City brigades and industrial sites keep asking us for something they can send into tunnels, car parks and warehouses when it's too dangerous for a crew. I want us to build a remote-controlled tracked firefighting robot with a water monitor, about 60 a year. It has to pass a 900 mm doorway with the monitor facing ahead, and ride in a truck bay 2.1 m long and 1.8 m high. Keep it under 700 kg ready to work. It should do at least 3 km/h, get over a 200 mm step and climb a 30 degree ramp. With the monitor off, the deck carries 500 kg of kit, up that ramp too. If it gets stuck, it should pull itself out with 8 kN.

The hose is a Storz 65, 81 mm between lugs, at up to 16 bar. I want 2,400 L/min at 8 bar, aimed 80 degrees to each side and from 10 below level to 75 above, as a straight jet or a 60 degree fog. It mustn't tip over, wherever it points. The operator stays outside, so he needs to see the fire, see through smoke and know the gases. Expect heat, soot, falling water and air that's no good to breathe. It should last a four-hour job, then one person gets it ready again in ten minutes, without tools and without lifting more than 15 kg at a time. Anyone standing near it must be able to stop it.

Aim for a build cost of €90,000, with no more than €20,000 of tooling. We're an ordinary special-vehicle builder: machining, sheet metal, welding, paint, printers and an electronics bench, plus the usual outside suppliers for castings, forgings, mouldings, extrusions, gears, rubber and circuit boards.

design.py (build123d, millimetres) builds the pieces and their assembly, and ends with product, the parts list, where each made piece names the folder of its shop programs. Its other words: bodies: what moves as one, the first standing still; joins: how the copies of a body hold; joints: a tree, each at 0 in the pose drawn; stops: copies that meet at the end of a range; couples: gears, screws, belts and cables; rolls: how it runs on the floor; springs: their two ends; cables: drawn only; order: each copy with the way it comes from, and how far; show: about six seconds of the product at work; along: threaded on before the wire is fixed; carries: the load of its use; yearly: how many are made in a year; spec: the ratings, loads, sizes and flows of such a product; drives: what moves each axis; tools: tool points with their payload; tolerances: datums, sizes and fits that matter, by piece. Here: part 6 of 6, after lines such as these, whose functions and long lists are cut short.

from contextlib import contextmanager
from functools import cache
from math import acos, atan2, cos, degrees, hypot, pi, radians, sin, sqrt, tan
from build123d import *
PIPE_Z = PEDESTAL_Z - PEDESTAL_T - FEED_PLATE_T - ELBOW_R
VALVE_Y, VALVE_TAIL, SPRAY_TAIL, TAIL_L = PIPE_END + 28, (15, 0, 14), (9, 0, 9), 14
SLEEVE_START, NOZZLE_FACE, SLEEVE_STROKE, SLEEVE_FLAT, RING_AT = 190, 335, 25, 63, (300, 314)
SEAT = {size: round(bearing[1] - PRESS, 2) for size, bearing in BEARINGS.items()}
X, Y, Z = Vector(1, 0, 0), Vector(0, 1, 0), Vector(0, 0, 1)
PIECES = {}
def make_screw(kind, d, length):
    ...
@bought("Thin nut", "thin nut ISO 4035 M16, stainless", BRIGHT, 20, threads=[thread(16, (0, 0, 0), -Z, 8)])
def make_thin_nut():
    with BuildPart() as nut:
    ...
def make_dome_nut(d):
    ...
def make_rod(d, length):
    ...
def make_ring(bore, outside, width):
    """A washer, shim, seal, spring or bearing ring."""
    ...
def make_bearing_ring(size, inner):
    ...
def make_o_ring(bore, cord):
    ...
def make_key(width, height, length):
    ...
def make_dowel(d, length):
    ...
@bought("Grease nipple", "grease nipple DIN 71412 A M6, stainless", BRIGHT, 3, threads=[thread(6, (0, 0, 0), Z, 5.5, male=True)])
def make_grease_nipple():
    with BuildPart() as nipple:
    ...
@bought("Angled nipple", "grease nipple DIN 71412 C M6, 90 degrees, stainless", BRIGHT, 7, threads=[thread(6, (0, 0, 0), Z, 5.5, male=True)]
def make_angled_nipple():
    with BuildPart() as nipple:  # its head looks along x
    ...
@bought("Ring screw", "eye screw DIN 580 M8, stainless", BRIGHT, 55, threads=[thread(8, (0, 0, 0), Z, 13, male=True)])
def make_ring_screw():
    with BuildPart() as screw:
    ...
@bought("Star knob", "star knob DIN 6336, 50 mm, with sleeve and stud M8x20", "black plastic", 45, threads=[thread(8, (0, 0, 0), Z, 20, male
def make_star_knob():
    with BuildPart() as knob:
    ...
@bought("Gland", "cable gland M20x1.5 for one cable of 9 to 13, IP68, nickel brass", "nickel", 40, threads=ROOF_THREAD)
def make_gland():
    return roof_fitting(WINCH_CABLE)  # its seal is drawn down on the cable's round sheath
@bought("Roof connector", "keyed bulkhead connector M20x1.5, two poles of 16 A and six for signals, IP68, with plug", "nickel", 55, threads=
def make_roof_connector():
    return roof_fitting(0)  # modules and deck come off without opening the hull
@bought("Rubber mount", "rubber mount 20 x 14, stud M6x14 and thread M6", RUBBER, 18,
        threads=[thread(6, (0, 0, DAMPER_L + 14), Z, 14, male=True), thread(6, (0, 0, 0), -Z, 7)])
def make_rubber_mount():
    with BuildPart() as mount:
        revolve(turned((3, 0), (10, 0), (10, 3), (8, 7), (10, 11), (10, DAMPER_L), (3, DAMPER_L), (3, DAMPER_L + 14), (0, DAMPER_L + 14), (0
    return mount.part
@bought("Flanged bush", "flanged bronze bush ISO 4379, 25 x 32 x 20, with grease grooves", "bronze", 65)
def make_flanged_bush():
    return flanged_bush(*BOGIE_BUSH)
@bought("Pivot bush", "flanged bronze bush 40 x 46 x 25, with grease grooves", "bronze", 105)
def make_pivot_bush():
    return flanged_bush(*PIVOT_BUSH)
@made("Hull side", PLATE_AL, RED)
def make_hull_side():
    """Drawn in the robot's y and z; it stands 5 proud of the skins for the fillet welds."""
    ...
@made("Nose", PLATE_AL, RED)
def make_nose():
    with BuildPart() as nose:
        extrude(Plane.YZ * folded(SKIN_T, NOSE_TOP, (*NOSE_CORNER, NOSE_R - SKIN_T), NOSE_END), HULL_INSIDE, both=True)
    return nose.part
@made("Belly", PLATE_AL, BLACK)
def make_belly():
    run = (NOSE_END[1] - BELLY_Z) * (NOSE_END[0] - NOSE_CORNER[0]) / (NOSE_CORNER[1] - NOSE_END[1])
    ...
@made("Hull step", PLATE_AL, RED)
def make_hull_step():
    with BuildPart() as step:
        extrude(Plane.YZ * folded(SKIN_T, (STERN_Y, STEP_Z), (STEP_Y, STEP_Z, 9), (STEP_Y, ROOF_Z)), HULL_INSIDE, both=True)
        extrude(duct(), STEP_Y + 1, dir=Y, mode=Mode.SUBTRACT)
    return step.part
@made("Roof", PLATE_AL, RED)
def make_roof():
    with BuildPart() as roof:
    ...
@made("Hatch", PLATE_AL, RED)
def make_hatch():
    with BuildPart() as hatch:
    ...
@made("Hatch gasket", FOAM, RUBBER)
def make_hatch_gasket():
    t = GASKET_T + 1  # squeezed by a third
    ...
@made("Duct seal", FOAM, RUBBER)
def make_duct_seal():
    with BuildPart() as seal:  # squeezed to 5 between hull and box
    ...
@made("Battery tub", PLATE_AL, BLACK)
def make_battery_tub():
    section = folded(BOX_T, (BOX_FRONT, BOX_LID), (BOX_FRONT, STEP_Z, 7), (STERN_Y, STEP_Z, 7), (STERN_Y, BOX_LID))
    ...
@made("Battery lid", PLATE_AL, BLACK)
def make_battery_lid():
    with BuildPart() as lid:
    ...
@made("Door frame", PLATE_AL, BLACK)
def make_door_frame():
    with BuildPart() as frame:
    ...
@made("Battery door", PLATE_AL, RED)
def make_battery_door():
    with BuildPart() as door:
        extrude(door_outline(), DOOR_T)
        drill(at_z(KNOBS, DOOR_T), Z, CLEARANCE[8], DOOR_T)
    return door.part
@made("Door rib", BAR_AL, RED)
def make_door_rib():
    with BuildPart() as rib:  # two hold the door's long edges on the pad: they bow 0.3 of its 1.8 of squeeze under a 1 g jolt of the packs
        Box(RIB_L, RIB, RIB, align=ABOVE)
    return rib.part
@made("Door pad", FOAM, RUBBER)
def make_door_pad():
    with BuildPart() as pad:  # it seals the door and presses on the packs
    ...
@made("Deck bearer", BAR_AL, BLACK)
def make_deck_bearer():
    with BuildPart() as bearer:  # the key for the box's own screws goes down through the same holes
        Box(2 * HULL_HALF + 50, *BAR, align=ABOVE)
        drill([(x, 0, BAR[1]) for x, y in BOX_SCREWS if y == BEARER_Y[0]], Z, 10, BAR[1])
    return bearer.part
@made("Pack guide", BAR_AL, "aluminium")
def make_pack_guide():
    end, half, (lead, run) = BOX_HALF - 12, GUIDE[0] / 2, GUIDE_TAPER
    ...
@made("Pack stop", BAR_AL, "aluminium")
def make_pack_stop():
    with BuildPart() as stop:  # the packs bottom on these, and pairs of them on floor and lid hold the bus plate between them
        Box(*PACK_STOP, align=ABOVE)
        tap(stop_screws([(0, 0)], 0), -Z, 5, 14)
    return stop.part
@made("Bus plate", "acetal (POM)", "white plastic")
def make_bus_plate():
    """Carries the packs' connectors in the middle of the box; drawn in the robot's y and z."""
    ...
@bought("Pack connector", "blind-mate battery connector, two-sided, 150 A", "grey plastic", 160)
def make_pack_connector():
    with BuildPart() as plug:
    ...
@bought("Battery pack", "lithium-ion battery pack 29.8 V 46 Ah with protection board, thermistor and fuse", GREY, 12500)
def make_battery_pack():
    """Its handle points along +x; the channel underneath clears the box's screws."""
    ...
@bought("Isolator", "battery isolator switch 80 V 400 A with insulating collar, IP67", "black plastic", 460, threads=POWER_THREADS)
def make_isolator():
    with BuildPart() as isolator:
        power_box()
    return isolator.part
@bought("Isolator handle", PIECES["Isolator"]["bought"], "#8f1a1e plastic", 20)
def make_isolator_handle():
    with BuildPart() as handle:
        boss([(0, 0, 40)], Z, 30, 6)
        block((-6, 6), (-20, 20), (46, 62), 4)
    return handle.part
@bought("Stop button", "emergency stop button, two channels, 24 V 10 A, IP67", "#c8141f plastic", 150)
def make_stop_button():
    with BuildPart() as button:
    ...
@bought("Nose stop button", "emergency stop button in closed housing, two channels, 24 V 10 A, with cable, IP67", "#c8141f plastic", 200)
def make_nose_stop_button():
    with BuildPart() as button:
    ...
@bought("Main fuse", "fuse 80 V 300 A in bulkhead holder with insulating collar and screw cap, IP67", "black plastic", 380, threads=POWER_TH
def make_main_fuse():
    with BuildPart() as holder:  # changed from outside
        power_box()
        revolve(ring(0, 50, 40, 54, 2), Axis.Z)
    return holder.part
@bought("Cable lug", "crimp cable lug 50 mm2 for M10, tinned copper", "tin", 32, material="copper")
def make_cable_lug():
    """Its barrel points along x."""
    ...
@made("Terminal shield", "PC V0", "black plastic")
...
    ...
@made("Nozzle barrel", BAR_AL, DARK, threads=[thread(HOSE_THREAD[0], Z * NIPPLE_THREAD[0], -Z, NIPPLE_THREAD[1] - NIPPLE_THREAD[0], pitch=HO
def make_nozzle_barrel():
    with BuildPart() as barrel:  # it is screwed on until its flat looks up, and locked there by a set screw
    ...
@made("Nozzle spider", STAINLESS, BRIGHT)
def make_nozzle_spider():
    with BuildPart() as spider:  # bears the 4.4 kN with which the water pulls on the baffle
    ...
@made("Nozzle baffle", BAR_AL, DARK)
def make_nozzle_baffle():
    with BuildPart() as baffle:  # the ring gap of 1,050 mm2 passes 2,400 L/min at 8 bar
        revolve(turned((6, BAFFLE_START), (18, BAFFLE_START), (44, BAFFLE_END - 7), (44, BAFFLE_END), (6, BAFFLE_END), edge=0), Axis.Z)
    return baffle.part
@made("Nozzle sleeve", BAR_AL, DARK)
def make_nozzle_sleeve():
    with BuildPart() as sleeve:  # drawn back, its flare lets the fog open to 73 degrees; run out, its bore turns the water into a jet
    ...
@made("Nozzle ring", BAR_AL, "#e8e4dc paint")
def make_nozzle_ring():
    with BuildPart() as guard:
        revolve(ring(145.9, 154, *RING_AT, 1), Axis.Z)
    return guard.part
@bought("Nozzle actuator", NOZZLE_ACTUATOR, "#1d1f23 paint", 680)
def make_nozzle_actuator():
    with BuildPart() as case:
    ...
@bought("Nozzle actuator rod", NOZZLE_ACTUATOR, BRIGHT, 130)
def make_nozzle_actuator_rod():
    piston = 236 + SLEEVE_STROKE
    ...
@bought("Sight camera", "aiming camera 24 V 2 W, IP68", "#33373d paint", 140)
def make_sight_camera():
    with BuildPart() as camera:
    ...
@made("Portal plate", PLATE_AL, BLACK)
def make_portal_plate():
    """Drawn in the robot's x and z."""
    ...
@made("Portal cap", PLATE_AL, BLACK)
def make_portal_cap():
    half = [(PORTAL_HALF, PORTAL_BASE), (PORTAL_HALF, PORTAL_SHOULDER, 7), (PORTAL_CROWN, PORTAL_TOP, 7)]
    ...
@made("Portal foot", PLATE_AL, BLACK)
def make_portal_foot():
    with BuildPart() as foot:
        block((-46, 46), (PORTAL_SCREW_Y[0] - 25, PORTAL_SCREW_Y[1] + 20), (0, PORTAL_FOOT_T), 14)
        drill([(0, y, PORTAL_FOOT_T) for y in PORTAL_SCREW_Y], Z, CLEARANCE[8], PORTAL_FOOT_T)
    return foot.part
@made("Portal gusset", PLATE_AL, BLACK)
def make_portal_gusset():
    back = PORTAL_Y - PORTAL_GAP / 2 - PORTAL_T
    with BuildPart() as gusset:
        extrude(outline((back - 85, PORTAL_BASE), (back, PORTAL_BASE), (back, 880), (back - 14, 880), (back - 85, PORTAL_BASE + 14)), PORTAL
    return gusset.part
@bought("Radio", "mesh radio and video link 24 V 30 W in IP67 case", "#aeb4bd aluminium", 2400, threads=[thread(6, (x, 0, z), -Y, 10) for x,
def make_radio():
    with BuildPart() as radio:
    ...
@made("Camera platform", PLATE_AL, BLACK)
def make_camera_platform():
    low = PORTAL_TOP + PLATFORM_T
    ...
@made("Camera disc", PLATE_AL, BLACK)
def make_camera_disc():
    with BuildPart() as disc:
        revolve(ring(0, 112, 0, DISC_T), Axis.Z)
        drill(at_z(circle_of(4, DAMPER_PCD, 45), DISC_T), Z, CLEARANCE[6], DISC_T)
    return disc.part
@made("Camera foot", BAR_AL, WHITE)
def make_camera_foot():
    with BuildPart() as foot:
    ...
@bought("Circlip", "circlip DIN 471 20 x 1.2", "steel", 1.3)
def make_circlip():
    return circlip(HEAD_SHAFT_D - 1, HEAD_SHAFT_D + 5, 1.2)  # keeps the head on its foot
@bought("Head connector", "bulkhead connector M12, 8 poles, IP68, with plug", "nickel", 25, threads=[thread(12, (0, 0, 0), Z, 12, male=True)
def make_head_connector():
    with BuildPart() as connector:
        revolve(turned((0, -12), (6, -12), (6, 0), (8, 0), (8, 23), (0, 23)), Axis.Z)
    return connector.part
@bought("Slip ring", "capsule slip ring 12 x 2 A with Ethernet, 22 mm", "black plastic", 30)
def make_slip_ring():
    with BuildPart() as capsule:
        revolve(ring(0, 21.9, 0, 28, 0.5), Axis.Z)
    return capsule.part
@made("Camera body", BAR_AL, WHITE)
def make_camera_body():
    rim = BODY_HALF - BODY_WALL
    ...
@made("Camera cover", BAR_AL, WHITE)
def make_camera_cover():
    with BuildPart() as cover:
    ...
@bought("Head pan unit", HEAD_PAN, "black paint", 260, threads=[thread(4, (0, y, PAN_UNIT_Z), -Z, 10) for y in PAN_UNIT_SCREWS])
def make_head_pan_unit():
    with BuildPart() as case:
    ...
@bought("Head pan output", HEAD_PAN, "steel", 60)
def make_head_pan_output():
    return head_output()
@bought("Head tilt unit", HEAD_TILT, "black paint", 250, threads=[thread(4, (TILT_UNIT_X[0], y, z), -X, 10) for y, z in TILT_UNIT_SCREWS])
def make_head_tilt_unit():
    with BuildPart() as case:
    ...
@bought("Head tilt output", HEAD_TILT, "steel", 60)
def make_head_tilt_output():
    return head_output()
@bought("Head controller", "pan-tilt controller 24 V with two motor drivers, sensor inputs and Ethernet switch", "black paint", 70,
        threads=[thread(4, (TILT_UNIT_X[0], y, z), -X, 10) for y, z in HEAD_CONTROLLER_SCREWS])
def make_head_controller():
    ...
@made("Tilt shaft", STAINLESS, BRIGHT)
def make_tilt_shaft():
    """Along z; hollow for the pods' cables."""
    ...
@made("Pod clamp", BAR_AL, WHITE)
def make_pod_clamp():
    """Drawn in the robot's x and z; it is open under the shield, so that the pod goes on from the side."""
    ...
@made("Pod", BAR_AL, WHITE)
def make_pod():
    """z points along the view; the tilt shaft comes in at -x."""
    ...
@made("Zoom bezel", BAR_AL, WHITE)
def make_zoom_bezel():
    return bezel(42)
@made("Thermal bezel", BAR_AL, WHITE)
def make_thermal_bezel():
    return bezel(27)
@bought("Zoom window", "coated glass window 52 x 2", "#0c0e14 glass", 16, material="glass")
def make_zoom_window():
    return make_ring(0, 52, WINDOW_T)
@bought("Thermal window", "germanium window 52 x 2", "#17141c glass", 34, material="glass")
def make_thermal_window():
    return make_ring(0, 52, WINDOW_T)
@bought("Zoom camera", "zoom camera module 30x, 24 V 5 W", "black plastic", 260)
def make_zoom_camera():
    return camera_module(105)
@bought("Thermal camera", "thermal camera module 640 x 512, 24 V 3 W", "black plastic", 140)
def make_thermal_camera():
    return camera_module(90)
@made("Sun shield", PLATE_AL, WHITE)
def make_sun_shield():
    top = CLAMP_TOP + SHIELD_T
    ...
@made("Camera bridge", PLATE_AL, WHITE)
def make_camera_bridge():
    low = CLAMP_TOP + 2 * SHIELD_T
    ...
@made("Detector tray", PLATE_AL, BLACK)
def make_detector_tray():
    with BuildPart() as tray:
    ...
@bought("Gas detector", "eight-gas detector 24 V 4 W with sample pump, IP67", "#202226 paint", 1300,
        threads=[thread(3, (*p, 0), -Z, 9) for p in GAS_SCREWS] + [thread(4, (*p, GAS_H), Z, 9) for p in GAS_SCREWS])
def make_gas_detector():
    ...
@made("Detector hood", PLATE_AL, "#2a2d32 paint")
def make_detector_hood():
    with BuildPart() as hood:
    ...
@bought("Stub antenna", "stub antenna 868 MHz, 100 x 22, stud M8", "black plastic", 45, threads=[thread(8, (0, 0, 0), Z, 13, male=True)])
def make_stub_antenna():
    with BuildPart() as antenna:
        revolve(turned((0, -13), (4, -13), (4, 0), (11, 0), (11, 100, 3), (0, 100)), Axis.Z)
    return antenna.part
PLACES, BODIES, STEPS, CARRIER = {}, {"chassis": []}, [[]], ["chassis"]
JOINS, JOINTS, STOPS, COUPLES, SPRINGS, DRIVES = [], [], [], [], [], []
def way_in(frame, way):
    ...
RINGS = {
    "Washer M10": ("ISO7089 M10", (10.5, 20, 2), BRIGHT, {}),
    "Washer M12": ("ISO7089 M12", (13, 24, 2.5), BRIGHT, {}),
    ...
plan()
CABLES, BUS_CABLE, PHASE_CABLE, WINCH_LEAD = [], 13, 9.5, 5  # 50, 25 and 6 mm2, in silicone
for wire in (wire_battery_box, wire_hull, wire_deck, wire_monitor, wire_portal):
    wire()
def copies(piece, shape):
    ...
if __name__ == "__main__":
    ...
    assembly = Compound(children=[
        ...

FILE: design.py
        *copies("Pressure seal", make_ring(*RINGS["Pressure seal"][1])),  # Pressure seal
        *copies("O-ring 106x3", make_o_ring(106, 3)),  # O-ring 106x3
        *copies("Bearing 7301 inner ring", make_bearing_ring("7301", inner=True)),  # Bearing 7301 inner ring
        *copies("Bearing 7301 outer ring", make_bearing_ring("7301", inner=False)),  # Bearing 7301 outer ring
        *copies("Key 4x4x14", make_key(4, 4, 14)),  # Key 4x4x14
        *copies("Worm shim", make_ring(*RINGS["Worm shim"][1])),  # Worm shim
        *copies("Worm seal", make_ring(*RINGS["Worm seal"][1])),  # Worm seal
        *copies("Cap screw M4x16", make_screw("Cap", 4, 16)),  # Cap screw M4x16
        *copies("Set screw M5x8", make_screw("Set", 5, 8)),  # Set screw M5x8
        *copies("Cap screw M6x75", make_screw("Cap", 6, 75)),  # Cap screw M6x75
        *copies("Nozzle stem", make_rod(12, STEM_L)),  # Nozzle stem
        *copies("Cap screw M6x20", make_screw("Cap", 6, 20)),  # Cap screw M6x20
        *copies("O-ring 94.5x3", make_o_ring(94.5, 3)),  # O-ring 94.5x3
        *copies("Dome nut M12", make_dome_nut(12)),  # Dome nut M12
        *copies("Cap screw M5x12", make_screw("Cap", 5, 12)),  # Cap screw M5x12
        *copies("Button screw M6x14", make_screw("Button", 6, 14)),  # Button screw M6x14
        *copies("Bearing 6805 inner ring", make_bearing_ring("6805", inner=True)),  # Bearing 6805 inner ring
        *copies("Bearing 6805 outer ring", make_bearing_ring("6805", inner=False)),  # Bearing 6805 outer ring
        *copies("Neck seal", make_ring(*RINGS["Neck seal"][1])),  # Neck seal
        *copies("Countersunk screw M4x30", make_screw("Countersunk", 4, 30)),  # Countersunk screw M4x30
        *copies("Key 4x4x16", make_key(4, 4, 16)),  # Key 4x4x16
        *copies("Sealing washer M12", make_ring(*RINGS["Sealing washer M12"][1])),  # Sealing washer M12
        *copies("Countersunk screw M4x16", make_screw("Countersunk", 4, 16)),  # Countersunk screw M4x16
        *copies("Grommet", make_ring(*RINGS["Grommet"][1])),  # Grommet
        *copies("Dowel 4x16", make_dowel(4, 16)),  # Dowel 4x16
        *copies("Countersunk screw M3x16", make_screw("Countersunk", 3, 16)),  # Countersunk screw M3x16
        *copies("Bearing 6804 inner ring", make_bearing_ring("6804", inner=True)),  # Bearing 6804 inner ring
        *copies("Bearing 6804 outer ring", make_bearing_ring("6804", inner=False)),  # Bearing 6804 outer ring
        *copies("Tilt seal", make_ring(*RINGS["Tilt seal"][1])),  # Tilt seal
        *copies("Shim", make_ring(*RINGS["Shim"][1])),  # Shim
        *copies("Set screw M5x10", make_screw("Set", 5, 10)),  # Set screw M5x10
        *copies("O-ring 17x2", make_o_ring(17, 2)),  # O-ring 17x2
        *copies("Window gasket", make_ring(*RINGS["Window gasket"][1])),  # Window gasket
        *copies("Button screw M3x12", make_screw("Button", 3, 12)),  # Button screw M3x12
        *copies("Button screw M4x10", make_screw("Button", 4, 10)),  # Button screw M4x10
        *copies("Button screw M6x10", make_screw("Button", 6, 10)),  # Button screw M6x10
        *copies("Countersunk screw M3x10", make_screw("Countersunk", 3, 10)),  # Countersunk screw M3x10
    ])

product = {
    "name": "Tracked firefighting robot",
    "yearly": 60,
    "pieces": PIECES,
    "bodies": BODIES,
    "joins": JOINS,
    "joints": JOINTS,
    "stops": STOPS,
    "couples": COUPLES,
    "springs": SPRINGS,
    "drives": DRIVES,
    "cables": CABLES,
    "order": STEPS[0],
    # The dowels' holes are reamed through both, screwed together on a mandrel in the tilt bearings' seats; they stay a pair
    "tolerances": {"together": [["Camera body", "Camera cover"]]},
    # The raised sprockets never touch the floor: they drive it through the tracks
    "rolls": {"along": [0, -1, 0], "wheels": [["right track", "Sprocket-1"], ["left track", "Sprocket-2"]]},
    "tools": [{"on": "Nozzle sleeve-1", "at": list((NOZZLE_FRAME * Pos(0, 0, NOZZLE_FACE)).position), "payload_kg": 2}],  # the water in the nozzle
    "carries": [{"on": ["Deck-1"], "newtons": 4900}],
    "show": [
        {"move": {"roll": 500, "inlet": 90, "camera pan": 40}, "seconds": 1.5},
        {"move": {"turret": 50, "elevation": 30, "inlet": 0, "camera tilt": 25}, "seconds": 1.5},
        {"move": {"sleeve": SLEEVE_STROKE}, "seconds": 0.6},
        {"move": {"turret": -50, "elevation": -25, "camera pan": -50, "camera tilt": -15}, "seconds": 2},
        {"move": {"turret": 0, "elevation": 0, "sleeve": 0, "camera pan": 0, "camera tilt": 0}, "seconds": 1},
    ],
    "spec": {
        "grams": 570000,  # an estimate: about 500 kg of carrier, 21 of monitor, 20 of pedestal and pipe, 25 of camera and sensors
        "volts": 60,
        "flows": [{"of": "water", "bar": 8, "in": [0, VALVE_Y + TEE_AT + TEE_L + 30, PIPE_Z], "out": list((NOZZLE_FRAME * Pos(44, 0, BARREL_END + 3)).position),
                   "open": {"inlet": 0}, "shut": {"inlet": 90}}],
        "loads": [{"in": "Feed pipe-1", "bar": 16},
                  {"on": "Nozzle barrel-1", "newtons": 1700, "way": list(way_in(NOZZLE_FRAME, -Z)), "at": list((NOZZLE_FRAME * Pos(0, 0, BARREL_END)).position)}],  # the jet's recoil
    },
}
